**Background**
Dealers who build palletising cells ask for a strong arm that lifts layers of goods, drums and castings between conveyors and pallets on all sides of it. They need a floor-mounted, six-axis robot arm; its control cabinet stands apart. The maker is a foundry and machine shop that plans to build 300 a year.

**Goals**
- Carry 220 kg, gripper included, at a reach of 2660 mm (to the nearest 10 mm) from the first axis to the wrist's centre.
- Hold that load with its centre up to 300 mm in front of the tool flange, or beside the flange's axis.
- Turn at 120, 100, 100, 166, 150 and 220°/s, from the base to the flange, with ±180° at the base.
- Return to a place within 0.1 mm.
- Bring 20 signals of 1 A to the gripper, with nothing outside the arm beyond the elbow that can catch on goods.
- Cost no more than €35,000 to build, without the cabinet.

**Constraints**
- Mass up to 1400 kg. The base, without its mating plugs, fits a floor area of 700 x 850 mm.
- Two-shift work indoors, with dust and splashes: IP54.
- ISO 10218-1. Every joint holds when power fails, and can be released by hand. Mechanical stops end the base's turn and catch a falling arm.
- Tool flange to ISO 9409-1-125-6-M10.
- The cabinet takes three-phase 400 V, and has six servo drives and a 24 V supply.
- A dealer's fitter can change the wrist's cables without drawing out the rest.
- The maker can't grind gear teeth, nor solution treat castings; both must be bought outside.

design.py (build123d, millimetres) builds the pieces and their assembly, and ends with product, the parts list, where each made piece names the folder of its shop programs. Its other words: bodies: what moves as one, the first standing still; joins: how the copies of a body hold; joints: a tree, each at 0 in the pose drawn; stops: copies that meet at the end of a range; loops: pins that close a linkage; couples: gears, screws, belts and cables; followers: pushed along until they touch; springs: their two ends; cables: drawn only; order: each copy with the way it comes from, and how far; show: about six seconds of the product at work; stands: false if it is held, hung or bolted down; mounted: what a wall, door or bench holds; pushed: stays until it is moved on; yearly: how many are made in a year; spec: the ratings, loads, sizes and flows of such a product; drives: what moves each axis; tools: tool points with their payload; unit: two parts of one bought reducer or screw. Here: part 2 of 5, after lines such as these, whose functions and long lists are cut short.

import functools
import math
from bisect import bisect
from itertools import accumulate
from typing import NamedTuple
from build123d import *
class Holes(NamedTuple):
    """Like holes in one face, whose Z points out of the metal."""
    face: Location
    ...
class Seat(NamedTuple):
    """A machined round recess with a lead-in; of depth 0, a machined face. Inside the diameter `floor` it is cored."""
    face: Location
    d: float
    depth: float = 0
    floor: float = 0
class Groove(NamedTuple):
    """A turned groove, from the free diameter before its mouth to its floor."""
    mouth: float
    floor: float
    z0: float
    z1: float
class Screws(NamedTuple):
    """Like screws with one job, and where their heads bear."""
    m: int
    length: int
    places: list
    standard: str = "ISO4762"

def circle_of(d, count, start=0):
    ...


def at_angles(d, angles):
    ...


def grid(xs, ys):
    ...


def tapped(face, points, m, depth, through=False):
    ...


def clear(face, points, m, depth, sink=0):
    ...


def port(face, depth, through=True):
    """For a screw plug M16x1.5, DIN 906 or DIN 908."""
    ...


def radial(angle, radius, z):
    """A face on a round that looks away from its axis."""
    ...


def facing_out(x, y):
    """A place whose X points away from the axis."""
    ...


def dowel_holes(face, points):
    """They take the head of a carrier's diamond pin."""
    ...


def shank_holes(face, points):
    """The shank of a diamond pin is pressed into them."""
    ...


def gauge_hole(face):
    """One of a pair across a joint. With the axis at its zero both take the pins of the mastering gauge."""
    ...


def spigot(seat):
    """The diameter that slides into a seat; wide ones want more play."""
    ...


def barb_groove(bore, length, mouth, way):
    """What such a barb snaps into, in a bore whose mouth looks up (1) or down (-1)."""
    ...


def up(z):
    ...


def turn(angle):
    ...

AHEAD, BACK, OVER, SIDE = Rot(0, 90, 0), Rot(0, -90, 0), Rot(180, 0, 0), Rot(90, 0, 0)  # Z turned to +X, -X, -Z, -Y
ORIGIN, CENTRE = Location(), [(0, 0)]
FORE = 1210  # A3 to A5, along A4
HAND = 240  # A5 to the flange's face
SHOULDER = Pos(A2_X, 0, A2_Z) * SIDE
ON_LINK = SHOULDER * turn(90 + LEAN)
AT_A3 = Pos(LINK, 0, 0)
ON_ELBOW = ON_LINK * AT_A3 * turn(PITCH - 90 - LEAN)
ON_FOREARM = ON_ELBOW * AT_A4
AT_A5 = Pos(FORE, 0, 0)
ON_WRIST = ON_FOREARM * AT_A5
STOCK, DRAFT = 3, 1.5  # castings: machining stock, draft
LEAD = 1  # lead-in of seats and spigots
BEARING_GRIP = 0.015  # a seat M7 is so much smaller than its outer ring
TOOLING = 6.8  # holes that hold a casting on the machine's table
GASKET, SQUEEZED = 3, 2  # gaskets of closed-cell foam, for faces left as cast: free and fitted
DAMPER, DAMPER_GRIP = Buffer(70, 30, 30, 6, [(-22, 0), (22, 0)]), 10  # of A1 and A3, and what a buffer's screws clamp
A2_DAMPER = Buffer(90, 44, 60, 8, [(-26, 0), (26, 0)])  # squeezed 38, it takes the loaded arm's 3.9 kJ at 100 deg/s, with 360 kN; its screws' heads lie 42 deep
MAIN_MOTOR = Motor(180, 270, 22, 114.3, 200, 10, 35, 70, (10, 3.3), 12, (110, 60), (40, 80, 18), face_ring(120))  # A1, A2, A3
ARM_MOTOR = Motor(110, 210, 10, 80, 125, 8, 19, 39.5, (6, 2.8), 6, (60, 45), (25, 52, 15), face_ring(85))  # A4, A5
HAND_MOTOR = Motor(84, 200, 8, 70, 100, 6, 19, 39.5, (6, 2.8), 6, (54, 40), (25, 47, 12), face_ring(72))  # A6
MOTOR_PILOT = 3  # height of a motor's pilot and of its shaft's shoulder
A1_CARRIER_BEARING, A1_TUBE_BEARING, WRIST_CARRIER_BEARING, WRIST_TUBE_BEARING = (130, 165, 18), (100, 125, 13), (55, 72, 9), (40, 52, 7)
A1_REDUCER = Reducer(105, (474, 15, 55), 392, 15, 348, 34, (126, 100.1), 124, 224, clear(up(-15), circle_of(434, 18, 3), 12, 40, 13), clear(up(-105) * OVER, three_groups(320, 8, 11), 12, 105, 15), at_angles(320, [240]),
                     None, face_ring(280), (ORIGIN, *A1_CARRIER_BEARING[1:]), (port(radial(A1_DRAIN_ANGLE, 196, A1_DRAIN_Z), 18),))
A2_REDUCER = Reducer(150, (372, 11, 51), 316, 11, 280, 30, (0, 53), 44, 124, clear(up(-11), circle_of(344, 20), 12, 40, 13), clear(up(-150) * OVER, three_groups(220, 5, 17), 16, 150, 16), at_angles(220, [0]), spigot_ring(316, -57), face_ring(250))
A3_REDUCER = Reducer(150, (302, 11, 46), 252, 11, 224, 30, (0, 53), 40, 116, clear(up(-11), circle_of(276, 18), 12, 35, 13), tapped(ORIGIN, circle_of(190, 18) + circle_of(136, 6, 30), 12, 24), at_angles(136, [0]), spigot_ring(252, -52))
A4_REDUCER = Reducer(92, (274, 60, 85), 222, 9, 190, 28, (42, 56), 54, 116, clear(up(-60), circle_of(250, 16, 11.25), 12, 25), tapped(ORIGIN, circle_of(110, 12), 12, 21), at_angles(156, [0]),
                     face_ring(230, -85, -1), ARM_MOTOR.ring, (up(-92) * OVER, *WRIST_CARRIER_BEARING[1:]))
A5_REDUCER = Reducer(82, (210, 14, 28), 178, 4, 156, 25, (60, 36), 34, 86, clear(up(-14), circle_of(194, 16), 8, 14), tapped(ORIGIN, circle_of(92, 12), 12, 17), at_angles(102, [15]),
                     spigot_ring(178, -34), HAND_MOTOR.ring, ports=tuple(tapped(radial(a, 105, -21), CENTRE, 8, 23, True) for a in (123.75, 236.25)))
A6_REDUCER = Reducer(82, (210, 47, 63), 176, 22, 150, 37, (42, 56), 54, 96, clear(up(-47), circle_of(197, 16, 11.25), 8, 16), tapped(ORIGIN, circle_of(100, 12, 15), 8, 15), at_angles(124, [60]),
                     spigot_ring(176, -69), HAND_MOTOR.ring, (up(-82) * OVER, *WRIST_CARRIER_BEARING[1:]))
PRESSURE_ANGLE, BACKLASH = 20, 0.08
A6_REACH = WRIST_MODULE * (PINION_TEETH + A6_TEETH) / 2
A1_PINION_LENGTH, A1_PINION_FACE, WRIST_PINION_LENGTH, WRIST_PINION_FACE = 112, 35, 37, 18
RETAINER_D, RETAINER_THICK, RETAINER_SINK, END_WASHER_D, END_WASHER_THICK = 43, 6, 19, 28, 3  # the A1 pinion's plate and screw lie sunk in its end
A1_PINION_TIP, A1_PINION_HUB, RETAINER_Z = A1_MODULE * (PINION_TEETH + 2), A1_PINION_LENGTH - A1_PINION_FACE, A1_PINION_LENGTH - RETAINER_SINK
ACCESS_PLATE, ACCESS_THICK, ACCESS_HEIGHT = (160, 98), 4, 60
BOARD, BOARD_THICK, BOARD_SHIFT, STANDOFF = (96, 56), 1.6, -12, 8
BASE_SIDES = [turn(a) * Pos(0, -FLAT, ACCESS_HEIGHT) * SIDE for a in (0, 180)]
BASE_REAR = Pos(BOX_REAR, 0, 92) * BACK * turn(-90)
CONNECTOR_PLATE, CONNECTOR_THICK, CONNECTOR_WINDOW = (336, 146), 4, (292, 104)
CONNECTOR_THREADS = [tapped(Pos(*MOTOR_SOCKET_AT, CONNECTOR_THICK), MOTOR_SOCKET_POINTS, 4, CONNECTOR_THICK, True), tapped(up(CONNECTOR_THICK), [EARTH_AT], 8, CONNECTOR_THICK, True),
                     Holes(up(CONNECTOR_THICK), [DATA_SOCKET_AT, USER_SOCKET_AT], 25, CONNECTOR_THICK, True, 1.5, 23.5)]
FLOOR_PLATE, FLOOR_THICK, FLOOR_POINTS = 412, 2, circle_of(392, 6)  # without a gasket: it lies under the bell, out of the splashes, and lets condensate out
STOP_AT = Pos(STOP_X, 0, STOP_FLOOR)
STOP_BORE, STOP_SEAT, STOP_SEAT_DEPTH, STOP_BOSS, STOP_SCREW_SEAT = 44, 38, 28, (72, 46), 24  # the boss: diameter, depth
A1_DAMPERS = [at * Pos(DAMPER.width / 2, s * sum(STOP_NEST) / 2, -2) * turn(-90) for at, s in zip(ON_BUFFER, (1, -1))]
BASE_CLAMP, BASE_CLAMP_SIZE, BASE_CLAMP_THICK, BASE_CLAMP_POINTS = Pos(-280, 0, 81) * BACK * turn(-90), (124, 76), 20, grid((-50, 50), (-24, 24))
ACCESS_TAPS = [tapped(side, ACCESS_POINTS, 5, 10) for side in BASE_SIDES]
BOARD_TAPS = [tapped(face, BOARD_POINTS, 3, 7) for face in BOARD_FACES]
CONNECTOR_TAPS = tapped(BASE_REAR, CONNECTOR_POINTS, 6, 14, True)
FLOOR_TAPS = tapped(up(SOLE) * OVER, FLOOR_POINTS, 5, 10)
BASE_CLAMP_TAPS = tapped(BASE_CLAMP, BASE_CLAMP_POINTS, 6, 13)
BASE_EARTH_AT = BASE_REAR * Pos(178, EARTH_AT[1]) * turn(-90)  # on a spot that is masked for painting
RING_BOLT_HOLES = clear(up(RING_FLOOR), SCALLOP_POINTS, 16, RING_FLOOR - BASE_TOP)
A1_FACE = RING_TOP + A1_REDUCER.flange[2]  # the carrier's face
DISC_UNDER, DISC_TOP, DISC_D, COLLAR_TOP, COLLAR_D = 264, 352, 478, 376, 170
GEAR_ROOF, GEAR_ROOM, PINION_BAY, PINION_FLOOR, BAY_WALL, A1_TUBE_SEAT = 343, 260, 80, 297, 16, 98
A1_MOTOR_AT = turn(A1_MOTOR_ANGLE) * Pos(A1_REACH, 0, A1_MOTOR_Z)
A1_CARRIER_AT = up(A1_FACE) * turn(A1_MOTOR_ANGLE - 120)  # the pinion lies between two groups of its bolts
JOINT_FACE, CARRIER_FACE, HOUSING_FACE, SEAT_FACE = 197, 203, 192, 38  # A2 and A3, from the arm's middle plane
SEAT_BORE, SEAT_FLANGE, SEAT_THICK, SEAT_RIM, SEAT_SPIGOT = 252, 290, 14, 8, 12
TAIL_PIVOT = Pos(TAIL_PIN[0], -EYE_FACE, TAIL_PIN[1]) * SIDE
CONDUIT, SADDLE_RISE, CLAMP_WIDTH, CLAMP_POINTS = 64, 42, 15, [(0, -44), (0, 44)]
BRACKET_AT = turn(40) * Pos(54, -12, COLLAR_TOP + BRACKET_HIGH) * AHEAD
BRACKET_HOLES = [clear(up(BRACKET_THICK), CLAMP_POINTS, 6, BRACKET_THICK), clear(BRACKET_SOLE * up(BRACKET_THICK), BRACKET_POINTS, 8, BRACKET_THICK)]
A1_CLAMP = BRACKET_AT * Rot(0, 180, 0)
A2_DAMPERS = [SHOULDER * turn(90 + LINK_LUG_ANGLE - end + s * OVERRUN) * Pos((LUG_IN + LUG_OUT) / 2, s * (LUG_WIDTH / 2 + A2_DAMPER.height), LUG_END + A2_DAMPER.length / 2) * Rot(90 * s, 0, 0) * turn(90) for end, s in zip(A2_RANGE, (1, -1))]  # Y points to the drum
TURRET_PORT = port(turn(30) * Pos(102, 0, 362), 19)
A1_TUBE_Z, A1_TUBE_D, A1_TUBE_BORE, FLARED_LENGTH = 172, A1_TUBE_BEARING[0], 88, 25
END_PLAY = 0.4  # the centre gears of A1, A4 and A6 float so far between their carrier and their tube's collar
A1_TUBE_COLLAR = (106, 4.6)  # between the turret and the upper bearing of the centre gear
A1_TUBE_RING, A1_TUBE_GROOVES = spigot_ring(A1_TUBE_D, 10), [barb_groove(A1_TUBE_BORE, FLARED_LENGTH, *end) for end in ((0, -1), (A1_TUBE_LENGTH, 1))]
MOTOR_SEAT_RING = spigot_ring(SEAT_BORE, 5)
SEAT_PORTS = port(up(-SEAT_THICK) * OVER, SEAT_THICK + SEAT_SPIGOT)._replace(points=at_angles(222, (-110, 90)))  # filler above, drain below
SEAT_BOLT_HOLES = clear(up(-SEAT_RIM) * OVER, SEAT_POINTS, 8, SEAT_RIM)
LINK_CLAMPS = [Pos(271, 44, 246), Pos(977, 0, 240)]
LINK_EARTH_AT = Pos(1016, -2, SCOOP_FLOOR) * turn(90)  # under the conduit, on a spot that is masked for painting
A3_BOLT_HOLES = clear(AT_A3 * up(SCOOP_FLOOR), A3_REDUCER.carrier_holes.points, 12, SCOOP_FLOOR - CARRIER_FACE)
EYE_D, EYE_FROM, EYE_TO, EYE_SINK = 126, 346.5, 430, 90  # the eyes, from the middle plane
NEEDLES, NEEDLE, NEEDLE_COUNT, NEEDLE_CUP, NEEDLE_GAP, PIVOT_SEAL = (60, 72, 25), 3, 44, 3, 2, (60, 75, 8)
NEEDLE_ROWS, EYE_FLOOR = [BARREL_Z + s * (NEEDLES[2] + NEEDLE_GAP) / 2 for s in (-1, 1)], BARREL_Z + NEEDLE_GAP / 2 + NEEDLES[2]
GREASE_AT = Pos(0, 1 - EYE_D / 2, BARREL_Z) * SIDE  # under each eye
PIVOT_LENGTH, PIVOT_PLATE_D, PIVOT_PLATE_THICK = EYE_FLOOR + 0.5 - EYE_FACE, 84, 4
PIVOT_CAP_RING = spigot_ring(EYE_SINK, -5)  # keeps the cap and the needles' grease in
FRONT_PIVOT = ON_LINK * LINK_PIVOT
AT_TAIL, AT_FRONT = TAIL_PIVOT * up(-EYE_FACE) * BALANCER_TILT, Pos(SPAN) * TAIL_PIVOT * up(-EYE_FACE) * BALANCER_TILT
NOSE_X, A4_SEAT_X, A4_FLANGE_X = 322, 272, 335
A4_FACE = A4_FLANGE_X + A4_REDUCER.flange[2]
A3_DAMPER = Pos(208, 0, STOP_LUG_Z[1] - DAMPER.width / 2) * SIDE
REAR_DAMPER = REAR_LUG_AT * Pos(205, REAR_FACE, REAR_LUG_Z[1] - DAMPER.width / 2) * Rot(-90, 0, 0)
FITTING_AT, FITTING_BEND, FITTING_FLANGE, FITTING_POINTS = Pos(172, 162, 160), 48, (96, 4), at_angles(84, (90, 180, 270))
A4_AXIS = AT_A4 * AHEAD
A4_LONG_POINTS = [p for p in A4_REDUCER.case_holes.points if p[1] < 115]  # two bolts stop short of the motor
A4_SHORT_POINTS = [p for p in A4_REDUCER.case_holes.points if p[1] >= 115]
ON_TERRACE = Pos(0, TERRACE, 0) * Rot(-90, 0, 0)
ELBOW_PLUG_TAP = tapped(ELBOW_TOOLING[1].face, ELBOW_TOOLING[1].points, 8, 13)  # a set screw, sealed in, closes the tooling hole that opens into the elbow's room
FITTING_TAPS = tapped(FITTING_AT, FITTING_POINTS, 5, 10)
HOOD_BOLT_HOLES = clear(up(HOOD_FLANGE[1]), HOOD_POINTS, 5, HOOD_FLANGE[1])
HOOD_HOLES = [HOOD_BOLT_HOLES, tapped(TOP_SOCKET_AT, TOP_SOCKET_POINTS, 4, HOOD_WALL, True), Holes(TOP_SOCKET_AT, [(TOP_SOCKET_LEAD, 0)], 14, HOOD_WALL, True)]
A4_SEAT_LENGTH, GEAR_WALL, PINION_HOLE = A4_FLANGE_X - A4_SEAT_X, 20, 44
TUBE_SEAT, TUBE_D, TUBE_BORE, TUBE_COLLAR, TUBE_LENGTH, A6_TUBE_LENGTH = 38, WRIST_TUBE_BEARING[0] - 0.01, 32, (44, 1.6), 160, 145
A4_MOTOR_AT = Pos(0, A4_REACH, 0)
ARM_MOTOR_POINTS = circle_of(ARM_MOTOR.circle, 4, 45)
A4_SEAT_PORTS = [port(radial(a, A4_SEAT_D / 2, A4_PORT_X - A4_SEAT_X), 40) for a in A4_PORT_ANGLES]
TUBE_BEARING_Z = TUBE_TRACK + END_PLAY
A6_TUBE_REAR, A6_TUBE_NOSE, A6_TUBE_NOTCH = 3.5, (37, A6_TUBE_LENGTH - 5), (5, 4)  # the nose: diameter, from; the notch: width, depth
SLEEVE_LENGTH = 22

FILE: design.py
# ================================================================ sizes: forearm
ROOT_X, ROOT_WALL, ROOT_OPENING, FORK_GAP = 1000, 24, 132, 112  # the fork's root; half the gap
FORE_ROWS = [(x, -high, high, -wide, wide, n, 0) for x, high, wide, n in [
    (NOSE_X + 3, 150, 150, 2), (400, 147, 149, 2), (455, 141, 148, 2.05), (520, 126, 146, 2.3), (580, 111, 141, 2.75), (660, 99, 136, 3.9), (760, 88, 131, 5.4), (860, 79, 128, 6), (ROOT_X + 20, 77, 128, 6)]]
A4_WALL, A4_PAD, A4_PAD_D, A4_BORE, A4_SEAL = 450, 452, 120, 70, (40, 72, 7)  # back of the flange that is bolted to A4; its pad, faced through the bore
CLAMP_RING_THICK = 10
CLAMP_RING = [(A4_BORE - 4, 0, 0.5), (ROOT_OPENING - 4, 0, 0.5), (ROOT_OPENING - 4, CLAMP_RING_THICK, 0.5), (A4_BORE - 4, CLAMP_RING_THICK, 2)]  # spreads the bolts' 660 kN over the aluminium, to 115 N/mm2
CLAMP_RING_HOLES = Holes(up(CLAMP_RING_THICK), A4_REDUCER.carrier_holes.points, 13, CLAMP_RING_THICK, True)
FORE_ROOM = [(x, -high, high, -wide, wide, n, 0) for x, high, wide, n in [
    (A4_WALL, 128, 132, 2), (485, 121, 125, 2.1), (540, 108, 108, 2.4), (600, 94, 105, 2.8), (680, 81, 104, 3.4), (770, 69, 103, 5), (870, 67, 102, 6), (ROOT_X - ROOT_WALL, 67, 102, 6)]]
SKIRT_ROOM = [(0, 280), (282, 280), (280, 374), (240, 392), (232, A4_FACE - 6), (184, A4_FACE - 6), (184, A4_FACE - STOCK), (A4_BORE - 2 * STOCK, A4_FACE - STOCK), (A4_BORE - 2 * STOCK, A4_PAD + 8), (0, A4_PAD + 8)]
ARM_START, ARM_END, ARM_EDGE = 540, 89, [(575, 58), (665, 95), (790, 85), (1130, 83)]  # an arm of the fork: its start, the radius round A5, its edge
ARM_RIM, ARM_RIM_WIDTH, ARM_FLOOR, ARM_BUMP = 150, 12, 119, (925, 52, 44)  # the bump: along, up, radius
COVER_SHOULDER, COVER_FACE, COVER_WALL, COVER_SEAT = 171, 180, 5, 10
COVER_SHEET, COVER_GASKET = 1.2, 1  # its gasket, free and fitted
COVER_POINTS = [(x, s * y) for x, y in ((640, 81), (790, 79), (960, 78), (1130, 77), (1258, 68)) for s in (1, -1)] + [(FORE + 83, 0)]
HUB_SEAT, HUB_BORE, HUB_FLANGE, HUB_TOP, HUB_CIRCLE = 128, 116, 148, 138, 134
A5_FACE, A5_TOP = 110, 162  # the carrier's face; the end of the pulleys' shafts
BELT_PITCH, BELT_WIDTH, BELT_TEETH, BELT_BACK, BELT_LAND, BELT_Z = 8, 20, 105, 1.554, 0.686, 159  # HTD 8M
BELT_TOOTH = [(0.7, 3.28), (1.83, 2.62), (2.5, 1.46), (2.65, 0.45), (3.3, 0)]  # half a tooth: along the belt, below the land
MOTOR_TEETH, INPUT_TEETH, BELT_CENTRES = 24, 36, 299.61
PULLEY_DEPTH, GROOVE_RADIUS, GROOVE_FLANK, GROOVE_TIP = 3.6, 2.65, 8, 1  # groove H8M of ISO 13050: depth, radius of its bottom, angle of its flanks, radius of the teeth's tips
A5_MOTOR_X, PLATE_SEAT, MOTOR_PLATE, MOTOR_PLATE_THICK, MOTOR_WINDOW = FORE - BELT_CENTRES, 122, (170, 116), 10, (124, 116)
PLATE_POINTS, PLATE_SLOT = grid((-72, 72), (-42, 42)), 8
A5_MOTOR_AT = Pos(A5_MOTOR_X, 0, PLATE_SEAT)
TENSION_AT, TENSION_BLOCK, TENSION_POINTS, TENSION_Z = A5_MOTOR_AT * Pos(108, 0, 0), (16, 50, 16), [(0, -16), (0, 16)], 7
PLATE_PAD, PLATE_PAD_AT = (216, 124), A5_MOTOR_AT * Pos(14, 0, 0)  # under the motor plate and the tension block
TENSION_TAP = tapped(Pos(TENSION_BLOCK[0] / 2, 0, TENSION_Z) * AHEAD, CENTRE, 6, TENSION_BLOCK[0], True)
TENSION_HOLES = clear(up(TENSION_BLOCK[2]), TENSION_POINTS, 6, TENSION_BLOCK[2])
LEAD_WINDOW = (790, 100, 64)  # to the far arm: along, length, height
ON_ROOT = Pos(ROOT_X, 0, 0) * AHEAD
ROOT_LID, LID_THICK, ROOT_POINTS = (180, 148), 3, grid((-76, 76), (-48, 0, 48))
# the wrist's three leads part from the harness at a plug in the far arm: block, ears, a screw's place
WRIST_CONNECTOR_AT, WRIST_CONNECTOR, CONNECTOR_EARS, CONNECTOR_EAR_POINTS = Pos(910, 0, -ARM_FLOOR) * OVER, (60, 44, 40), (20, 72, 4), [(0, -29), (0, 29)]
WRIST_CONNECTOR_TAPS = tapped(WRIST_CONNECTOR_AT, CONNECTOR_EAR_POINTS, 5, 10)
LEAD_CLAMP_X, LEAD_CLAMP = 76, (CONNECTOR_EARS[0], 34)  # it squeezes a grommet round the three leads, and takes A5's twist off the plug: from the plug; its length and bore
LEAD_CLAMP_AT = WRIST_CONNECTOR_AT * Pos(LEAD_CLAMP_X, 0)
LEAD_CLAMP_TAPS = WRIST_CONNECTOR_TAPS._replace(face=LEAD_CLAMP_AT)

FOREARM_END = [Seat(Pos(A4_FACE - 6, 0, 0) * BACK, A4_REDUCER.carrier, 6, A4_BORE - 10), Seat(Pos(A4_FACE, 0, 0) * BACK, A4_BORE, A4_PAD + STOCK + 1 - A4_FACE, A4_BORE), Seat(Pos(A4_FACE, 0, 0) * BACK, A4_SEAL[1], 8, A4_SEAL[1])]
FOREARM_PAD = Seat(Pos(A4_PAD, 0, 0) * AHEAD, A4_PAD_D + 3)
FOREARM_SIDES = [[Seat(side * up(HUB_SEAT), HUB_FLANGE + 3, floor=106), Seat(side * up(HUB_SEAT), HUB_BORE, HUB_SEAT - FORK_GAP + 1, HUB_BORE)] for side in (AT_A5, AT_A5 * OVER)]
FOREARM_TOOLING = Holes(up(ARM_FLOOR), [(660, 0), (715, 40)], TOOLING, 2 * ARM_FLOOR, True)
A4_BOLT_HOLES = clear(Pos(A4_FACE, 0, 0) * BACK, A4_REDUCER.carrier_holes.points, 12, A4_PAD - A4_FACE)
HUB_POINTS, JOURNAL_POINTS = circle_of(HUB_CIRCLE, 18, 10), circle_of(HUB_CIRCLE, 6)
COVER_TAPS = [tapped(side * up(ARM_RIM), COVER_POINTS, 5, 11) for side in (ORIGIN, OVER)]
PLATE_TAPS = tapped(A5_MOTOR_AT, PLATE_POINTS, 8, 16)
MOTOR_PLATE_TAPS = tapped(up(MOTOR_PLATE_THICK), ARM_MOTOR_POINTS, 8, MOTOR_PLATE_THICK, True)
ROOT_TAPS = tapped(ON_ROOT, ROOT_POINTS, 5, 10)
FOREARM_NEAR_HOLES = [COVER_TAPS[0], tapped(AT_A5 * up(HUB_SEAT), HUB_POINTS, 8, HUB_SEAT - FORK_GAP, True), PLATE_TAPS, tapped(TENSION_AT, TENSION_POINTS, 6, PLATE_SEAT - FORK_GAP, True)]
FOREARM_FAR_HOLES = [COVER_TAPS[1], tapped(AT_A5 * OVER * up(HUB_SEAT), JOURNAL_POINTS, 8, HUB_SEAT - FORK_GAP, True)]
FOREARM_HOLES = [A4_BOLT_HOLES, ROOT_TAPS, *FOREARM_NEAR_HOLES, *FOREARM_FAR_HOLES, WRIST_CONNECTOR_TAPS, LEAD_CLAMP_TAPS, dowel_holes(Pos(A4_FACE, 0, 0) * AHEAD * OVER, A4_REDUCER.dowels),
                 gauge_hole(AHEAD * radial(0, 150.5, 390)), gauge_hole(AT_A5 * radial(90, ARM_END + 2, -120))]
COVER_HOLES = clear(up(COVER_FACE), COVER_POINTS, 5, COVER_FACE - ARM_RIM - COVER_GASKET, COVER_FACE - ARM_RIM - COVER_GASKET - COVER_SEAT)

A5_BEARING, A5_BEARING_Z, A5_TRACK = (25, 47, 16), 116, 28  # double-row 3005 for the overhung pulley, behind a shaft seal 28 x 40 x 7
A5_BEARING_TOP = A5_BEARING_Z + A5_BEARING[2]
CIRCLIP_GROOVE = Groove(A5_BEARING[1] - 2, 49.5, A5_BEARING_TOP, A5_BEARING_TOP + 1.85)  # DIN 472
HUB = [(40, A5_FACE - 4, 0.5), (spigot(A5_REDUCER.bores[0]), A5_FACE - 4, 0.5), (spigot(A5_REDUCER.bores[0]), A5_FACE), (spigot(HUB_BORE), A5_FACE, 1), (spigot(HUB_BORE), HUB_SEAT), (HUB_FLANGE, HUB_SEAT), (HUB_FLANGE, HUB_TOP, 0.5),
       (A5_BEARING[1] - BEARING_GRIP, HUB_TOP, 0.5), (A5_BEARING[1] - BEARING_GRIP, A5_BEARING_Z), (36, A5_BEARING_Z), (36, A5_FACE + 4), (40, A5_FACE + 4)]
HUB_HOLES = [clear(up(HUB_TOP), HUB_POINTS, 8, HUB_TOP - HUB_SEAT), clear(up(HUB_TOP), A5_REDUCER.carrier_holes.points, 12, HUB_TOP - A5_FACE, 13)]
HUB_PIN_HOLE = shank_holes(up(A5_FACE) * OVER, [(x, -y) for x, y in A5_REDUCER.dowels])
FAR_BEARING, FAR_BEARING_Z, WRIST_FAR = (60, 95, 18), 88, 107  # 6012-2RS; it floats 1 mm on the journal, since the reducer locates A5
JOURNAL = [(TUBE_BORE, FAR_BEARING_Z - 1, 1.5), (FAR_BEARING[0] - 0.02, FAR_BEARING_Z - 1, 1), (FAR_BEARING[0] - 0.02, WRIST_FAR), (68, WRIST_FAR), (68, A5_FACE), (spigot(HUB_BORE), A5_FACE, 1), (spigot(HUB_BORE), HUB_SEAT), (HUB_FLANGE, HUB_SEAT), (HUB_FLANGE, HUB_TOP - 2, 0.5), (TUBE_BORE, HUB_TOP - 2, 0.5)]
JOURNAL_HOLES, JOURNAL_GROOVE = clear(up(HUB_TOP - 2), JOURNAL_POINTS, 8, HUB_TOP - 2 - HUB_SEAT), barb_groove(TUBE_BORE, SLEEVE_LENGTH, HUB_TOP - 2, 1)
SHAFT_FROM, SHAFT_COLLAR, SHAFT_TO, SHAFT_END, GEAR_SCREW_Z = 70, 100, A5_TOP - 0.5, ARM_MOTOR.shaft - 0.02, 62
KEY, KEY_SEAT, KEY_PLACES = (6, 6, 20), 3.5, (85, 149)  # DIN 6885 A
# the end screws draw the gear against the collar, and the pulley against the bearing
INPUT_SHAFT = [(0, SHAFT_FROM), (SHAFT_END, SHAFT_FROM, 1), (SHAFT_END, SHAFT_COLLAR), (A5_TRACK, SHAFT_COLLAR, 1), (A5_TRACK, A5_BEARING_Z, 0.5), (A5_BEARING[0] + 0.01, A5_BEARING_Z), (A5_BEARING[0] + 0.01, A5_BEARING_TOP - 0.3, 0.5),
               (SHAFT_END, A5_BEARING_TOP - 0.3), (SHAFT_END, SHAFT_TO, 0.5), (0, SHAFT_TO)]
INPUT_SHAFT_TAPS = [tapped(end, CENTRE, 6, 14) for end in (up(SHAFT_TO), up(SHAFT_FROM) * OVER)]
MOTOR_PULLEY_D, INPUT_PULLEY_D = (round(n * BELT_PITCH / math.pi - 2 * BELT_LAND, 2) for n in (MOTOR_TEETH, INPUT_TEETH))
PULLEY_FROM, PULLEY_TO = 148, 170  # the teeth; each pulley has one flange, on opposite sides
MOTOR_PULLEY = [(ARM_MOTOR.shaft, PLATE_SEAT + MOTOR_PILOT, 0.5), (32, PLATE_SEAT + MOTOR_PILOT, 0.5), (32, PULLEY_FROM - 2), (66, PULLEY_FROM - 2), (66, PULLEY_FROM), (MOTOR_PULLEY_D, PULLEY_FROM), (MOTOR_PULLEY_D, PULLEY_TO, 0.5), (32, PULLEY_TO, 0.5), (32, A5_TOP), (ARM_MOTOR.shaft, A5_TOP)]
INPUT_PULLEY = [(ARM_MOTOR.shaft, A5_BEARING_TOP, 0.5), (30, A5_BEARING_TOP, 0.5), (30, PULLEY_FROM), (INPUT_PULLEY_D, PULLEY_FROM, 0.5), (INPUT_PULLEY_D, PULLEY_TO), (101, PULLEY_TO), (101, PULLEY_TO + 3), (32, PULLEY_TO + 3, 0.5), (32, A5_TOP), (ARM_MOTOR.shaft, A5_TOP)]

# ================================================================ sizes: wrist
WRIST_BARREL, WRIST_WAIST, WRIST_NEAR = 214, 188, A5_FACE - A5_REDUCER.flange[2]
WRIST_FRONT, A6_MOTOR_X, A6_SWING = 145, 78, 18  # the A6 motor lies below the axis, swung toward the far side to clear the A5 reducer
A6_MOTOR_AT = Pos(A6_MOTOR_X, 0, 0) * AHEAD * Pos(*at_angles(2 * A6_REACH, [A6_SWING - 90])[0])
POD_Z = A6_MOTOR_AT.position.Z
A6_FACE = WRIST_FRONT + A6_REDUCER.flange[2]
WRIST_NOSE = [(0, 30), (176, 30), (192, 90), (202, 112), (220, 126), (220, WRIST_FRONT + STOCK), (0, WRIST_FRONT + STOCK)]
POD_REAR = -146
POD_ROWS = [(POD_REAR - STOCK, -110, 44, -84, 47, 7, 0), (-60, -110, 44, -85, 49, 6.5, 0), (30, -110, 40, -90, 56, 6, 0), (95, -110, 30, -90, 58, 5, 0), (138, -106, 20, -60, 50, 2.4, 0)]  # round the A6 motor
POD_ROOM, POD_MIDDLE = (100, 136), -33
ON_POD = Pos(POD_REAR, POD_MIDDLE, POD_Z) * BACK
POD_LID, POD_POINTS = (126, 150), grid((-56.5, 56.5), (-50, 0, 50))
MOTOR_PAD = HAND_MOTOR.frame - 4  # under the A6 motor's flange
TOOLING_BOSS_AT, TOOLING_BOSS = (113, -94), (14, -80, 54)  # the drill starts square on it: diameter, from, to
WRIST_TOOLING = [Holes(up(56), [(-122, -75), (-122, 10), TOOLING_BOSS_AT], TOOLING, 146, True), Holes(Pos(WRIST_FRONT, 0, 0) * AHEAD * turn(90), at_angles(206, (67.5, 112.5)), TOOLING, 50, True)]
A6_GEAR_ROOM = 170
WRIST_SIDE = [Seat(up(WRIST_NEAR + 28), WRIST_BARREL + 2, 28, A5_REDUCER.body - 10), Seat(up(WRIST_NEAR), A5_REDUCER.body, 12, A5_REDUCER.body)]
WRIST_FAR_SIDE = [Seat(up(-WRIST_FAR) * OVER, 124, floor=80), Seat(up(-WRIST_FAR) * OVER, FAR_BEARING[1] - BEARING_GRIP, WRIST_FAR - FAR_BEARING_Z, 80)]
WRIST_END = [Seat(Pos(WRIST_FRONT, 0, 0) * AHEAD, 224, floor=166), Seat(Pos(WRIST_FRONT, 0, 0) * AHEAD, A6_REDUCER.body, 21, 166), Seat(Pos(A6_MOTOR_X + GEAR_WALL, 0, 0) * AHEAD, 50, floor=28), Seat(Pos(A6_MOTOR_X + GEAR_WALL, 0, 0) * AHEAD, TUBE_SEAT, GEAR_WALL + 4, TUBE_SEAT)]
HAND_MOTOR_POINTS = circle_of(HAND_MOTOR.circle, 4, 45)
WRIST_PORTS = port(Pos(A6_MOTOR_X + GEAR_WALL + 11, 0, -97) * OVER, 42)._replace(points=[(0, -55), (0, 55)])  # filler and drain
POD_TAPS = tapped(ON_POD, POD_POINTS, 5, 10)
WRIST_PLUG_TAPS = [tapped(side * up(z), [(x, s * y) for x, y in WRIST_TOOLING[0].points[:2]], 8, 17, True) for side, z, s in ((ORIGIN, 48, 1), (OVER, 84.5, -1))]  # set screws close the tooling holes of the pod
WRIST_HOLES = [tapped(up(WRIST_NEAR), A5_REDUCER.case_holes.points, 8, 14), tapped(Pos(WRIST_FRONT, 0, 0) * AHEAD, A6_REDUCER.case_holes.points, 8, 13), tapped(A6_MOTOR_AT * OVER, HAND_MOTOR_POINTS, 6, 11), POD_TAPS, *WRIST_PLUG_TAPS, WRIST_PORTS,
               gauge_hole(radial(90, 99, -70)), gauge_hole(AHEAD * radial(0, 111, 136))]

RING_FROM, RING_TO = WRIST_FRONT + 0.5, 200
RING_SHOULDER = WRIST_FRONT + A6_REDUCER.flange[2] - A6_REDUCER.flange[1]
END_RING = [(211, RING_FROM, 0.5), (221, RING_FROM, 0.5), (221, RING_TO, 1.5), (180, RING_TO, 1), (180, RING_TO - 12.5), (A6_REDUCER.body, RING_TO - 12.5), (A6_REDUCER.body, RING_SHOULDER, 1), (211, RING_SHOULDER)]  # shaft seal 150 x 180 x 12
END_RING_HOLES = clear(up(RING_TO), A6_REDUCER.case_holes.points, 8, RING_TO - RING_SHOULDER)
# Bolt circle, register 80 H7, dowel hole 10 H7 and, on its front 12, the rim of 160 of ISO 9409-1-125-6-M10
TOOL_SOCKET_Z, TOOL_SOCKET, TOOL_SOCKET_POINTS = HAND - 16, (60, 3, 28, 20), circle_of(51, 3, 90)  # it turns with the tool, under the register's floor: flange, its thickness, barrel, its length
SLIP_RING = (TUBE_BORE - 0.4, 64, 14)  # behind the socket, in the A6 tube, so that no lead twists with A6: diameter, length, rotor
SLIP_RING_REAR = -TOOL_SOCKET[3] - 0.5 - SLIP_RING[1]
TOOL_FLANGE = [(A6_REDUCER.carrier, A6_FACE - 5, 1), (174, A6_FACE - 5, 1), (174, HAND - 12, 1), (160, HAND - 12), (160, HAND, 2), (80, HAND, 1), (80, HAND - 10), (TOOL_SOCKET[0] + 0.5, HAND - 10, 0.5), (TOOL_SOCKET[0] + 0.5, TOOL_SOCKET_Z), (42, TOOL_SOCKET_Z, 0.5), (42, A6_FACE + 8), (62, A6_FACE + 8),
               (62, A6_FACE, 0.5), (A6_REDUCER.carrier, A6_FACE)]
FLANGE_BOLT_HOLES = Holes(up(HAND), A6_REDUCER.carrier_holes.points, 9, HAND - A6_FACE, True, sink=(14, 10))
TOOL_FLANGE_HOLES = [FLANGE_BOLT_HOLES, tapped(up(HAND), circle_of(125, 6, 30), 10, 18), Holes(up(HAND), [(62.5, 0)], 10, 12, reamed=True)]
TOOL_SOCKET_TAPS = tapped(up(TOOL_SOCKET_Z), TOOL_SOCKET_POINTS, 3, TOOL_SOCKET_Z - A6_FACE - 8, True)
FLANGE_JIG_HOLES = [TOOL_SOCKET_TAPS, dowel_holes(up(A6_FACE) * OVER, [(x, -y) for x, y in A6_REDUCER.dowels]), gauge_hole(radial(0, 87, 220))]

# ================================================================ sizes: conduit clamps
CLAMP_SPAN, STRAP_THICK, STRAP_BEND, STRAP_LEG = 102, 1.5, 1.5, 5  # the leg: from an ear's underside up to the conduit's middle
SADDLE_TOP, CLAMP_BORE = SADDLE_RISE - STRAP_LEG, CONDUIT - 1  # a clamp squeezes the conduit by 1
SADDLE_HOLES = clear(Pos(0, SADDLE_TOP, CLAMP_WIDTH / 2) * Rot(-90, 0, 0), [(y, x) for x, y in CLAMP_POINTS], 6, SADDLE_TOP)
STRAP_HOLES = clear(up(STRAP_THICK), [(y, x) for x, y in CLAMP_POINTS], 6, STRAP_THICK)
CLAMPS = [A1_CLAMP, *(ON_LINK * face for face in LINK_CLAMPS)]  # the conduit runs along X


# ================================================================ sizes: bought parts
SOCKET_HEADS = {3: (5.5, 2.5), 4: (7, 3), 5: (8.5, 4), 6: (10, 5), 8: (13, 6), 10: (16, 8), 12: (18, 10), 16: (24, 14)}  # ISO 4762: head, key
BUTTON_HEADS, HEXAGONS = {5: (9.5, 2.75, 3), 6: (10.5, 3.3, 4)}, {6: (10, 4, 5.2), 8: (13, 5.3, 6.8)}  # ISO 7380: head, height, key; ISO 4017 and ISO 4032: flats, head, nut
PLUG, DOWEL = (16, 12, 21, 3, 8), (10, 24)  # DIN 908: thread, length, collar, its height, key; ISO 2338
OIL_PLUG_LENGTH, WASHER, CIRCLIP = 10, (8.4, 16, 1.6), (1.75, 4.4, 6.4, 7.3, 2.5)  # DIN 906; ISO 7089 M8; DIN 472 47: thickness, width, lug, gap, eye
INPUT_SEAL, TUBE_SEAL, A5_SEAL, FLANGE_SEAL = (50, 72, 8), (40, 62, 7), (A5_TRACK, 40, 7), (150, 180, 12)  # DIN 3760
A1_WHEEL, A1_GEAR_BORE = (33, GEAR_ROOF - A1_TUBE_COLLAR[1] - END_PLAY - A1_FACE), 102  # the centre gear's teeth, above the carrier's face
INPUT_GEAR_LENGTH, INPUT_HUB_LENGTH, INPUT_SCREW_SEAT = 143, 71, 96  # A2 and A3, from the motor shaft's shoulder
CHARGING_VALVE, NIPPLE = (14, 52, 88), (6, 6, 7, 3)  # the counterbalance's valve: diameter, height from the axis, place; DIN 3405: thread, its length, flats, head
EARTH_LUG = (12, 1, 6, 20)  # ring terminal: ring, thickness, barrel, its end
MOTOR_SOCKET, ROUND_SOCKET = ((140, 45), 5, (120, 43), 28), (25, 10, 30, 5, 27, 22)  # flange, thickness, hood, height; thread, length, flats, collar, barrel, height
TOP_SOCKET_SEAT, TENSION_LENGTH = 16, 40
# The harness in section. Each axis has a power and an encoder lead: diameter, and radius and angle of its place. The five that pass A4 lie in the core; 4.5 of rubber are left round the ring.
CORE, GAP, RING = 6.5, 10.5, 20
BUNDLE = {name: [(d, *at_angles(2 * radius, [angle])[0]) for d, radius, angle in leads] for name, leads in {
    "A1": [(14, RING, 40), (6, RING, 77)], "A2": [(14, RING, 140), (6, RING, 103)], "A3": [(14, RING, 280), (6, RING, 318)], "A4": [(10, RING, 210), (6, RING, 242)],
    "A5": [(10, CORE, 150), (6, GAP, 210)], "A6": [(10, CORE, 30), (6, GAP, 330)], "user": [(10, CORE, 270), (8, RING, 352)], "earth": [(6, RING, 178)]}.items()}
ALL_LEADS, WRIST_LEADS = [lead for leads in BUNDLE.values() for lead in leads], [*BUNDLE["A6"], BUNDLE["user"][0]]
BUNDLE_ROLL = 171  # it is clamped in the base so far turned that its loop lies untwisted with A1 at zero
HARNESS_COLLAR = (COLLAR_TOP - 23, COLLAR_TOP - 8)  # foam that keeps dust and splashes out of the A1 tube; the leads slide in it

# ================================================================ places
A1_AT, A2_AT, A3_AT = up(A1_FACE), SHOULDER * up(CARRIER_FACE), ON_ELBOW * up(CARRIER_FACE)  # the carriers' faces
ALONG_A4, ALONG_A6 = ON_ELBOW * A4_AXIS, ON_WRIST * AHEAD
A4_AT, A5_AT, A6_AT = ALONG_A4 * up(A4_FACE), ON_WRIST * up(A5_FACE), ALONG_A6 * up(A6_FACE)
A3_CARRIER_AT = ON_LINK * AT_A3 * up(CARRIER_FACE)
A2_LINK_AT = ON_LINK * up(CARRIER_FACE)
MOTOR_SEATS = [SHOULDER * up(SEAT_FACE), ON_ELBOW * up(SEAT_FACE)]
A4_SEAT_AT = ALONG_A4 * up(A4_SEAT_X)
MAIN_MOTORS = [A1_MOTOR_AT * OVER * turn(90), MOTOR_SEATS[0] * up(-SEAT_THICK) * turn(90), MOTOR_SEATS[1] * up(-SEAT_THICK)]
ARM_MOTORS = [A4_SEAT_AT * A4_MOTOR_AT * turn(180), ON_FOREARM * A5_MOTOR_AT * turn(90)]
HAND_MOTOR_PLACE = ON_WRIST * A6_MOTOR_AT
A6_ROTOR_AT = HAND_MOTOR_PLACE * turn(A6_SWING)
PINIONS = [at * up(MOTOR_PILOT) for at in (ARM_MOTORS[0], A6_ROTOR_AT)]
A1_PINION_AT = MAIN_MOTORS[0] * up(MOTOR_PILOT)
INPUT_GEARS = [at * up(MOTOR_PILOT) for at in MAIN_MOTORS[1:]]
A6_TUBE_AT = ALONG_A6 * up(A6_MOTOR_X)
A1_GEAR_BEARINGS = [A1_AT * up(-A1_CARRIER_BEARING[2]), A1_AT * up(A1_WHEEL[1] - A1_TUBE_BEARING[2])]
WRIST_CARRIER_BEARINGS, WRIST_TUBE_BEARINGS = [at * up(-r.length) for at, r in ((A4_AT, A4_REDUCER), (A6_AT, A6_REDUCER))], [at * up(TUBE_BEARING_Z) for at in (A4_SEAT_AT, A6_TUBE_AT)]

CARRIER_PINS = [at * facing_out(*r.dowels[0]) for r, at in [(A1_REDUCER, A1_CARRIER_AT), (A2_REDUCER, A2_LINK_AT), (A3_REDUCER, A3_CARRIER_AT), (A4_REDUCER, A4_AT), (A6_REDUCER, A6_AT)]]
CARRIER_PINS.append(A5_AT * facing_out(*A5_REDUCER.dowels[0]) * OVER)  # A5's stands in the hub, since the wrist slides into the fork along its carrier's face
DAMPERS, EARTH_LUGS = {"Damper": [ON_ELBOW * A3_DAMPER, *A1_DAMPERS, ON_ELBOW * REAR_DAMPER], "A2 damper": A2_DAMPERS}, [BASE_EARTH_AT, ON_LINK * LINK_EARTH_AT]
SLEEVES = [A4_SEAT_AT * OVER, A4_SEAT_AT * up(TUBE_LENGTH), ON_WRIST * OVER * up(HUB_TOP - 2), A6_TUBE_AT * up(A6_TUBE_REAR) * OVER]
BELT_SLOPE = math.asin((MOTOR_TEETH - INPUT_TEETH) * BELT_PITCH / (2 * math.pi * BELT_CENTRES))
BELT_RUN = BELT_CENTRES * math.cos(BELT_SLOPE)
# each pulley is turned so that a groove takes a tooth of the belt
MOTOR_PULLEY_AT = ON_FOREARM * Pos(A5_MOTOR_X, 0, 0) * turn(90 - math.degrees(BELT_SLOPE) + 180 / MOTOR_TEETH)
A5_ROTOR_AT = MOTOR_PULLEY_AT * up(PLATE_SEAT)
A5_INPUT_AT = ON_WRIST * turn(90 - math.degrees(BELT_SLOPE) + (BELT_RUN / BELT_PITCH + 0.5) % 1 * 360 / INPUT_TEETH)
PIVOTS, PIVOT_CAPS = [TAIL_PIVOT, FRONT_PIVOT], [eye * up(EYE_TO) for eye in (AT_TAIL, AT_FRONT)]
PIVOT_SEALS = [eye * up(EYE_FROM + 0.5 + PIVOT_SEAL[2]) * OVER for eye in (AT_TAIL, AT_FRONT)]  # their lips look outward, and let old grease out
GREASE_NIPPLES = [eye * GREASE_AT for eye in (AT_TAIL, AT_FRONT)]
NEEDLE_PLACES = [eye * up(z) for eye in (AT_TAIL, AT_FRONT) for z in NEEDLE_ROWS]
RETAINER_AT, PIVOT_PLATES = A1_PINION_AT * up(RETAINER_Z), [at * up(PIVOT_LENGTH) for at in PIVOTS]
END_WASHERS = [*(at * up(WRIST_PINION_LENGTH) for at in PINIONS), MOTOR_PULLEY_AT * up(A5_TOP), A5_INPUT_AT * up(A5_TOP)]
ACCESS_PLATES, CONNECTOR_AT = [side * up(SQUEEZED) for side in BASE_SIDES], BASE_REAR * up(SQUEEZED)
ON_CONNECTOR = CONNECTOR_AT * up(CONNECTOR_THICK)
ROOT_LID_AT, WRIST_LID_AT = ON_FOREARM * ON_ROOT * up(SQUEEZED), ON_WRIST * ON_POD * up(SQUEEZED)
COVERS = [ON_FOREARM, ON_FOREARM * OVER]
GROMMET_AT = Pos((BASE_CLAMP * up(BASE_CLAMP_THICK)).position) * AHEAD * turn(BUNDLE_ROLL)
LEAD_GROMMET_AT = ON_FOREARM * LEAD_CLAMP_AT * Pos(-LEAD_CLAMP[0] / 2, 0, WRIST_CONNECTOR[2] / 2) * SIDE * AHEAD
HOOD_AT = ON_ELBOW * ON_TERRACE * up(SQUEEZED)
STRAPS = [at * up(SADDLE_TOP) * turn(90) for at in CLAMPS]
TENSION_BOLT_AT = ON_FOREARM * A5_MOTOR_AT * Pos(MOTOR_PLATE[0] / 2 + TENSION_LENGTH, 0, TENSION_Z) * AHEAD
# Each gear room has a filler and a drain: A1, A2, A3, A4, A6. A5 is greased through two ports in its case.
OIL_PLUGS = [TURRET_PORT.face, *A1_REDUCER.ports[0].heads(A1_AT, lift=-1), *SEAT_PORTS.heads(*MOTOR_SEATS), *(A4_SEAT_AT * p.face * up(-1) for p in A4_SEAT_PORTS), *WRIST_PORTS.heads(ON_WRIST)]
O_RINGS = {
    "Tube O-ring": (A1_TUBE_RING, [up(A1_TUBE_Z)]), "Seat O-ring": (MOTOR_SEAT_RING, MOTOR_SEATS), "Cap O-ring": (PIVOT_CAP_RING, PIVOT_CAPS),
    "Main motor O-ring": (MAIN_MOTOR.ring, MAIN_MOTORS), "Arm motor O-ring": (ARM_MOTOR.ring, [ARM_MOTORS[0], A4_AT]), "Wrist O-ring": (HAND_MOTOR.ring, [A5_AT, A6_AT, HAND_MOTOR_PLACE]),
    "A1 carrier O-ring": (A1_REDUCER.carrier_ring, [A1_AT]), "A2 carrier O-ring": (A2_REDUCER.carrier_ring, [A2_AT]),
    **{f"A{n} case O-ring": (r.case_ring, [at]) for n, (r, at) in enumerate([(A2_REDUCER, A2_AT), (A3_REDUCER, A3_AT), (A4_REDUCER, A4_AT), (A5_REDUCER, A5_AT), (A6_REDUCER, A6_AT)], 2)},
}


def motor_bolts(motor, *frames):
    return clear(up(-motor.flange) * OVER, circle_of(motor.circle, 4, 45), motor.bolt, motor.flange).heads(*frames)


SCREWS = {  # class 12.9 from M8 up; all go in with medium thread locker, which also seals those in through holes
    "Ring bolt": Screws(16, 35, RING_BOLT_HOLES.heads()),
    "A1 case bolt": Screws(12, 50, A1_REDUCER.case_holes.heads(A1_AT)),
    "Floor screw": Screws(5, 10, FLOOR_TAPS.places(FLOOR_THICK), "ISO7380"),
    "Board screw": Screws(3, 6, [at for taps in BOARD_TAPS for at in taps.places(STANDOFF + BOARD_THICK)]),
    "Access screw": Screws(5, 12, [at for taps in ACCESS_TAPS for at in taps.places(SQUEEZED + ACCESS_THICK)], "ISO7380"),
    "Connector screw": Screws(6, 16, CONNECTOR_TAPS.places(SQUEEZED + CONNECTOR_THICK)),
    "Socket screw": Screws(4, 10, CONNECTOR_THREADS[0].heads(CONNECTOR_AT, lift=MOTOR_SOCKET[1])),
    "Stop screw": Screws(12, 70, [STOP_AT * up(STOP_SCREW_SEAT)]),
    "Damper screw": Screws(DAMPER.screw, 20, [at * Pos(x, y, DAMPER_GRIP) for at in DAMPERS["Damper"] for x, y in DAMPER.points]),
    "A2 damper screw": Screws(A2_DAMPER.screw, 25, [at * Pos(x, y, DAMPER_GRIP) for at in A2_DAMPERS for x, y in A2_DAMPER.points]),
    "Earth screw": Screws(6, 12, [at * up(EARTH_LUG[1]) for at in EARTH_LUGS]),
    "A1 carrier bolt": Screws(12, 110, A1_REDUCER.carrier_holes.heads(A1_CARRIER_AT)),
    "Main motor bolt": Screws(10, 35, motor_bolts(MAIN_MOTOR, *MAIN_MOTORS)),
    "A1 pinion screw": Screws(12, 50, [RETAINER_AT * up(RETAINER_THICK)]),
    "A2 case bolt": Screws(12, 50, A2_REDUCER.case_holes.heads(A2_AT)),
    "A2 carrier bolt": Screws(16, 160, A2_REDUCER.carrier_holes.heads(A2_LINK_AT)),
    "Seat bolt": Screws(8, 20, SEAT_BOLT_HOLES.heads(*MOTOR_SEATS)),
    "Input gear screw": Screws(12, 50, [at * up(INPUT_SCREW_SEAT) for at in INPUT_GEARS]),
    "Pivot screw": Screws(12, 160, [at * up(PIVOT_PLATE_THICK) for at in PIVOT_PLATES]),
    "Bracket screw": Screws(8, 16, BRACKET_HOLES[1].heads(BRACKET_AT)),
    "Clamp screw": Screws(6, 50, STRAP_HOLES.heads(*STRAPS)),
    "Base clamp screw": Screws(6, 30, BASE_CLAMP_TAPS.places(BASE_CLAMP_THICK)),
    "A3 case bolt": Screws(12, 45, A3_REDUCER.case_holes.heads(A3_AT)),
    "A3 carrier bolt": Screws(12, 50, A3_BOLT_HOLES.heads(ON_LINK)),
    "A4 case bolt": Screws(12, 110, A4_REDUCER.case_holes._replace(points=A4_LONG_POINTS).heads(A4_AT)),
    "A4 short bolt": Screws(12, 45, A4_REDUCER.case_holes._replace(points=A4_SHORT_POINTS).heads(A4_AT)),
    "Arm motor bolt": Screws(8, 20, motor_bolts(ARM_MOTOR, *ARM_MOTORS)),
    "End screw": Screws(6, 16, [at * up(END_WASHER_THICK) for at in END_WASHERS], "ISO7380"),
    "Elbow plug": Screws(8, 10, ELBOW_PLUG_TAP.heads(ON_ELBOW, lift=-0.5), "ISO4026"),
    "Hood screw": Screws(5, 16, HOOD_BOLT_HOLES.heads(HOOD_AT)),
    "Top socket screw": Screws(4, 20, HOOD_HOLES[1].heads(HOOD_AT, lift=TOP_SOCKET_SEAT)),
    "Fitting screw": Screws(5, 12, FITTING_TAPS.heads(ON_ELBOW, lift=FITTING_FLANGE[1])),
    "A4 carrier bolt": Screws(12, 60, CLAMP_RING_HOLES.heads(ON_FOREARM * FOREARM_PAD.face)),
    "Wrist connector screw": Screws(5, 12, WRIST_CONNECTOR_TAPS.heads(ON_FOREARM, lift=CONNECTOR_EARS[2])),
    "Lead clamp screw": Screws(5, 12, LEAD_CLAMP_TAPS.heads(ON_FOREARM, lift=CONNECTOR_EARS[2])),
    "Root screw": Screws(5, 12, ROOT_TAPS.heads(ON_FOREARM, lift=SQUEEZED + LID_THICK)),
    "Hub bolt": Screws(8, 25, HUB_HOLES[0].heads(ON_WRIST)),
    "A5 carrier bolt": Screws(12, 30, HUB_HOLES[1].heads(ON_WRIST)),
    "Journal bolt": Screws(8, 20, JOURNAL_HOLES.heads(ON_WRIST * OVER)),
    "Motor plate screw": Screws(8, 25, PLATE_TAPS.heads(ON_FOREARM, lift=MOTOR_PLATE_THICK + WASHER[2])),
    "Tension block screw": Screws(6, 25, TENSION_HOLES.heads(ON_FOREARM * TENSION_AT)),
    "Tension bolt": Screws(6, TENSION_LENGTH, [TENSION_BOLT_AT], "ISO4017"),
    "Cover screw": Screws(5, 20, COVER_HOLES.heads(*COVERS)),
    "A5 gear screw": Screws(6, 20, [A5_INPUT_AT * up(GEAR_SCREW_Z) * OVER]),
    "Wrist plug": Screws(8, 8, [at for taps in WRIST_PLUG_TAPS for at in taps.heads(ON_WRIST, lift=-2)], "ISO4026"),
    "A5 case bolt": Screws(8, 25, A5_REDUCER.case_holes.heads(A5_AT)),
    "Grease plug": Screws(8, 8, [A5_AT * p.face * up(-0.5) for p in A5_REDUCER.ports], "ISO4026"),
    "Hand motor bolt": Screws(6, 16, motor_bolts(HAND_MOTOR, HAND_MOTOR_PLACE)),
    "Wrist lid screw": Screws(5, 12, POD_TAPS.heads(ON_WRIST, lift=SQUEEZED + LID_THICK)),
    "End ring bolt": Screws(8, 65, END_RING_HOLES.heads(ALONG_A6)),
    "Flange bolt": Screws(8, 35, FLANGE_BOLT_HOLES.heads(ALONG_A6)),
    "Tool socket screw": Screws(3, 8, TOOL_SOCKET_TAPS.heads(ALONG_A6, lift=TOOL_SOCKET[1])),
}


# ================================================================ flowing bodies
def section(x, y0, y1, z0, z1, n, mid, slope, side):
    """The outline across X at x: y0 to y1 wide at height mid, z0 to z1 high. n: 2 an ellipse, 3 full, 6 nearly square; (above, below) if they differ. Both halves lean in from mid by slope, the draft."""
    y, half, edges = (y0 + y1) / 2, (y1 - y0) / 2, []
    for high, power in zip((z1 - mid, z0 - mid), n if isinstance(n, tuple) else (n, n)):
        if abs(high) < 1e-6:
            edges.append(Edge.make_line((x, y1, mid), (x, y0, mid)))
            continue
        lean = min(slope * abs(high), 0.6 * half)
        turns = [k * math.pi / 400 for k in range(401)]
        rise = [abs(math.sin(t)) ** (2 / power) if 0 < k < 400 else 0 for k, t in enumerate(turns)]
        fine = [Vector(x, y + (half - lean * r) * math.copysign(abs(math.cos(t)) ** (2 / power), math.cos(t)), mid + high * r) for t, r in zip(turns, rise)]
        run = [0, *accumulate((b - a).length for a, b in zip(fine, fine[1:]))]
        spots = [(bisect(run, s := run[-1] * k / 12) - 1, s) for k in range(1, 12)]
        points = [fine[0], *(fine[i] + (fine[i + 1] - fine[i]) * ((s - run[i]) / (run[i + 1] - run[i])) for i, s in spots), fine[-1]]
        ways = [Vector(0, -lean, way * high).normalized() * (run[-1] / 12) for way in (1, -1)]
        edges.append(Edge.make_spline(points, ways, parameters=list(range(13)), scale=False))
    return Wire([edges[side < 0], Edge.make_line((x, y0, mid), (x, y1, mid))] if side else edges)


def rounded(s, depth, how):
    """Rows that close the end s over depth: a "dome", a barrel about "y" or "z" (which narrows at its tip, for draft), or "flat" with an edge of that radius."""
    x, y0, y1, z0, z1, n, mid = s
    y, out = (y0 + y1) / 2, []
    for f in (0.12, 0.2, 0.3, 0.4, 0.5, 0.6, 0.7, 0.8, 0.87, 0.93, 0.97, 0.99, 1):
        fy, fz = {"dome": (f, f), "y": (1, f), "z": (f, 1 - (1 - f) ** 4 * 1.3), "flat": (1, 1)}[how]
        edge = abs(depth) * (1 - f) * (how == "flat")
        out.append((x + depth * (1 - math.sqrt(1 - f * f)), y + (y0 - y) * fy + edge, y + (y1 - y) * fy - edge, mid + (z0 - mid) * fz + edge, mid + (z1 - mid) * fz - edge, n, mid))
    return out


def even(rows):
    """Rows at even steps, on curves that pass through the given ones and never overshoot them: a loft through uneven sections bulges."""
    flat = [(*r[:5], *(r[5] if isinstance(r[5], tuple) else (r[5], r[5])), r[6]) for r in rows]
    steps = [math.hypot(b[0] - a[0], max(abs(v - u) for u, v in zip(a[1:5], b[1:5]))) for a, b in zip(flat, flat[1:])]
    rates = [[(v - u) / h for u, v in zip(a, b)] for a, b, h in zip(flat, flat[1:], steps)]
    slopes = [rates[0], *([2 * p * q / (p + q) if p * q > 0 else 0 for p, q in zip(a, b)] for a, b in zip(rates, rates[1:])), rates[-1]]
    out, count = [], min(max(round(sum(steps) / 15), 20), 40)
    for i in range(count):
        s, k = i * sum(steps) / (count - 1), 0
        while k < len(steps) - 1 and s > steps[k]:
            s, k = s - steps[k], k + 1
        t, h = s / steps[k], steps[k]
        r = [(1 + 2 * t) * (1 - t) ** 2 * a + t * (1 - t) ** 2 * h * p + t * t * (3 - 2 * t) * b + t * t * (t - 1) * h * q for a, b, p, q in zip(flat[k], flat[k + 1], slopes[k], slopes[k + 1])]
        out.append((*r[:5], (r[5], r[6]), r[7]))
    return out


def laid(rows, wall, start, end, past):
    rows = [(*r[:5], r[5] if len(r) > 5 else 2.5, r[6] if len(r) > 6 else (r[3] + r[4]) / 2) for r in rows]
    if wall:
        slope = lambda k, i: (rows[min(k + 1, len(rows) - 1)][i] - rows[max(k - 1, 0)][i]) / (rows[min(k + 1, len(rows) - 1)][0] - rows[max(k - 1, 0)][0])
        rows = [(r[0], *(r[i] + wall * math.hypot(1, slope(k, i)) * (1 if i % 2 else -1) for i in range(1, 5)), *r[5:]) for k, r in enumerate(rows)]
    for way, how in ((1, start), (-1, end)):
        first, rest = (rows[0], rows[1:]) if way > 0 else (rows[-1], rows[-2::-1])
        first = (first[0] + way * (wall if how else -past * bool(wall)), *first[1:])
        rows = ((rounded(first, way * max(how[0] - wall, 1), how[1]) if how else [first]) + rest)[::way]
    return even(rows)


def body(rows, wall=0.0, start=None, end=None, side=0, past=1.0, draft=1.5, at=Plane.XY):
    """A smooth solid along X through rows (x, y0, y1, z0, z1, n, mid); n and mid may be left off; mid = z0 (a flat bottom) is for solid bodies with square or dome ends only.
    start, end: (depth, "dome", "y", "z" or "flat") closes that end inside the first or last x, round or with an edge radius, and the next row lies further in than depth; None cuts it square and leaves it open.
    With wall: the room inside, which runs past an open end. side: 1 or -1 gives only what lies above or below mid; a room then reaches 1 past it, so that a half shell is the one less the other. at: where X, Y and Z lie."""
    rows = [(*r[:6], r[6] - side * bool(wall)) for r in laid(rows, wall, start, end, past)]
    near = [(rows[max(k - 1, 0)], rows[min(k + 1, len(rows) - 1)]) for k in range(len(rows))]
    steep = [min(math.hypot(1, max(abs(b[1] - a[1]), abs(b[2] - a[2])) / (b[0] - a[0])), 4) for a, b in near]
    return Solid.make_loft([at * section(*r, math.tan(math.radians(draft)) * s, side) for r, s in zip(rows, steep)])


# ================================================================ features
def corners(profile):
    """The (radius, z) points of a turned profile, with its chamfers."""
    points, out = [Vector(p[0] / 2, p[1]) for p in profile], []
    for k, p in enumerate(points):
        size = profile[k][2] if len(profile[k]) > 2 else 0
        out += [p + (q - p).normalized() * size for q in (points[k - 1], points[(k + 1) % len(points)])] if size else [p]
    return [(round(p.X, 4), round(p.Y, 4)) for p in out]


def half_section(profile):
    return Face(Wire.make_polygon([(r, 0, z) for r, z in corners(profile)]))


def turned(profile, at=ORIGIN):
    return at * Solid.revolve(half_section(profile), 360, Axis.Z)


def tube(inner, outer, z0, z1, at=ORIGIN):
    return turned([(inner, z0), (outer, z0), (outer, z1), (inner, z1)], at)


def block(x0, x1, y0, y1, z0, z1, at=ORIGIN):
    return at * Solid.make_box(x1 - x0, y1 - y0, z1 - z0, Plane((x0, y0, z0)))


def outline(points, radius=0, at=ORIGIN):
    anticlockwise = sum(a[0] * b[1] - a[1] * b[0] for a, b in zip(points, [*points[1:], points[0]])) > 0
    with BuildSketch() as sketch:
        Polygon(*(points if anticlockwise else points[::-1]), align=None)
        if radius:
            fillet(sketch.vertices(), radius)
    return at * sketch.face()


def panel(size, radius, at=ORIGIN):
    return outline([(x * size[0] / 2, y * size[1] / 2) for x, y in ((1, 1), (-1, 1), (-1, -1), (1, -1))], radius, at)


def drop(big, small, apart, at=ORIGIN):
    """The outline round a circle at the origin and a smaller one along +X."""
    a = math.degrees(math.acos((big - small) / apart))
    (p, q), (s, t) = at_angles(2 * big, (a, -a)), [(x + apart, y) for x, y in at_angles(2 * small, (a, -a))]
    return at * Face(Wire([Edge.make_three_point_arc(p, (-big, 0), q), Edge.make_line(q, t), Edge.make_three_point_arc(t, (apart + small, 0), s), Edge.make_line(s, p)]))


def taper(height):
    return height * math.tan(math.radians(DRAFT))


def drill(*groups):
    """Cuts these holes in the piece that is being built. A blind thread is drilled three pitches deeper."""
    for g in groups:
        d, depth = (g.core, g.depth + 3 * g.pitch) if g.pitch and not g.through else (g.d, g.depth + 0.2 * g.through)
        mouth, step = g.sink or ((g.d, g.depth) if d != g.d else (d, 0))
        profile = [(0, 0.2), (mouth, 0.2), *([(mouth, -step), (d, -step)] if step else []), (d, -depth), (0, -depth)]
        add([turned(profile, place) for place in g.places()], mode=Mode.SUBTRACT)


def machine(*seats):
    """Cuts these faces and recesses in the piece that is being built."""
    for s in seats:
        profile = [(s.d + 2 * LEAD, 0.2), (s.d + 2 * LEAD, 0), (s.d, -LEAD), (s.d, -s.depth), (0, -s.depth), (0, 0.2)] if s.depth else [(s.d, STOCK + 1), (s.d, 0), (0, 0), (0, STOCK + 1)]
        add(turned(profile, s.face), mode=Mode.SUBTRACT)


def groove(*grooves):
    """Cuts these grooves in the piece that is being built."""
    for g in grooves:
        add(tube(*sorted(g[:2]), g.z0, g.z1), mode=Mode.SUBTRACT)


def keyway(motor, z0, z1):
    add(block(0, motor.shaft / 2 + motor.key[1], -motor.key[0] / 2, motor.key[0] / 2, z0, z1), mode=Mode.SUBTRACT)


def gear_outline(module, teeth, z=0, beyond_tip=0):
    """Involute teeth, the first on +X."""
    pitch, angle = module * teeth / 2, math.radians(PRESSURE_ANGLE)
    base, tip, root = pitch * math.cos(angle), pitch + module + beyond_tip, pitch - 1.25 * module
    involute = lambda a: math.tan(a) - a
    half = lambda r: (math.pi * module / 2 - BACKLASH) / (2 * pitch) + involute(angle) - involute(math.acos(min(base / r, 1)))
    polar = lambda r, a: Vector(r * math.cos(a), r * math.sin(a), z)
    foot, step, edges = max(base, root + 0.3 * module), 2 * math.pi / teeth, []
    toe = half(foot) + 0.12 * module / root
    for a in (k * step for k in range(teeth)):
        rise, fall = ([polar(r, a + side * half(r)) for r in (foot, pitch, tip)] for side in (-1, 1))
        edges += [Edge.make_line(polar(root, a - toe), rise[0]), Edge.make_three_point_arc(*rise), Edge.make_line(rise[2], fall[2]), Edge.make_three_point_arc(*fall[::-1]),
                  Edge.make_line(fall[0], polar(root, a + toe)), Edge.make_line(polar(root, a + toe), polar(root, a + step - toe))]
    return Face(Wire(edges))
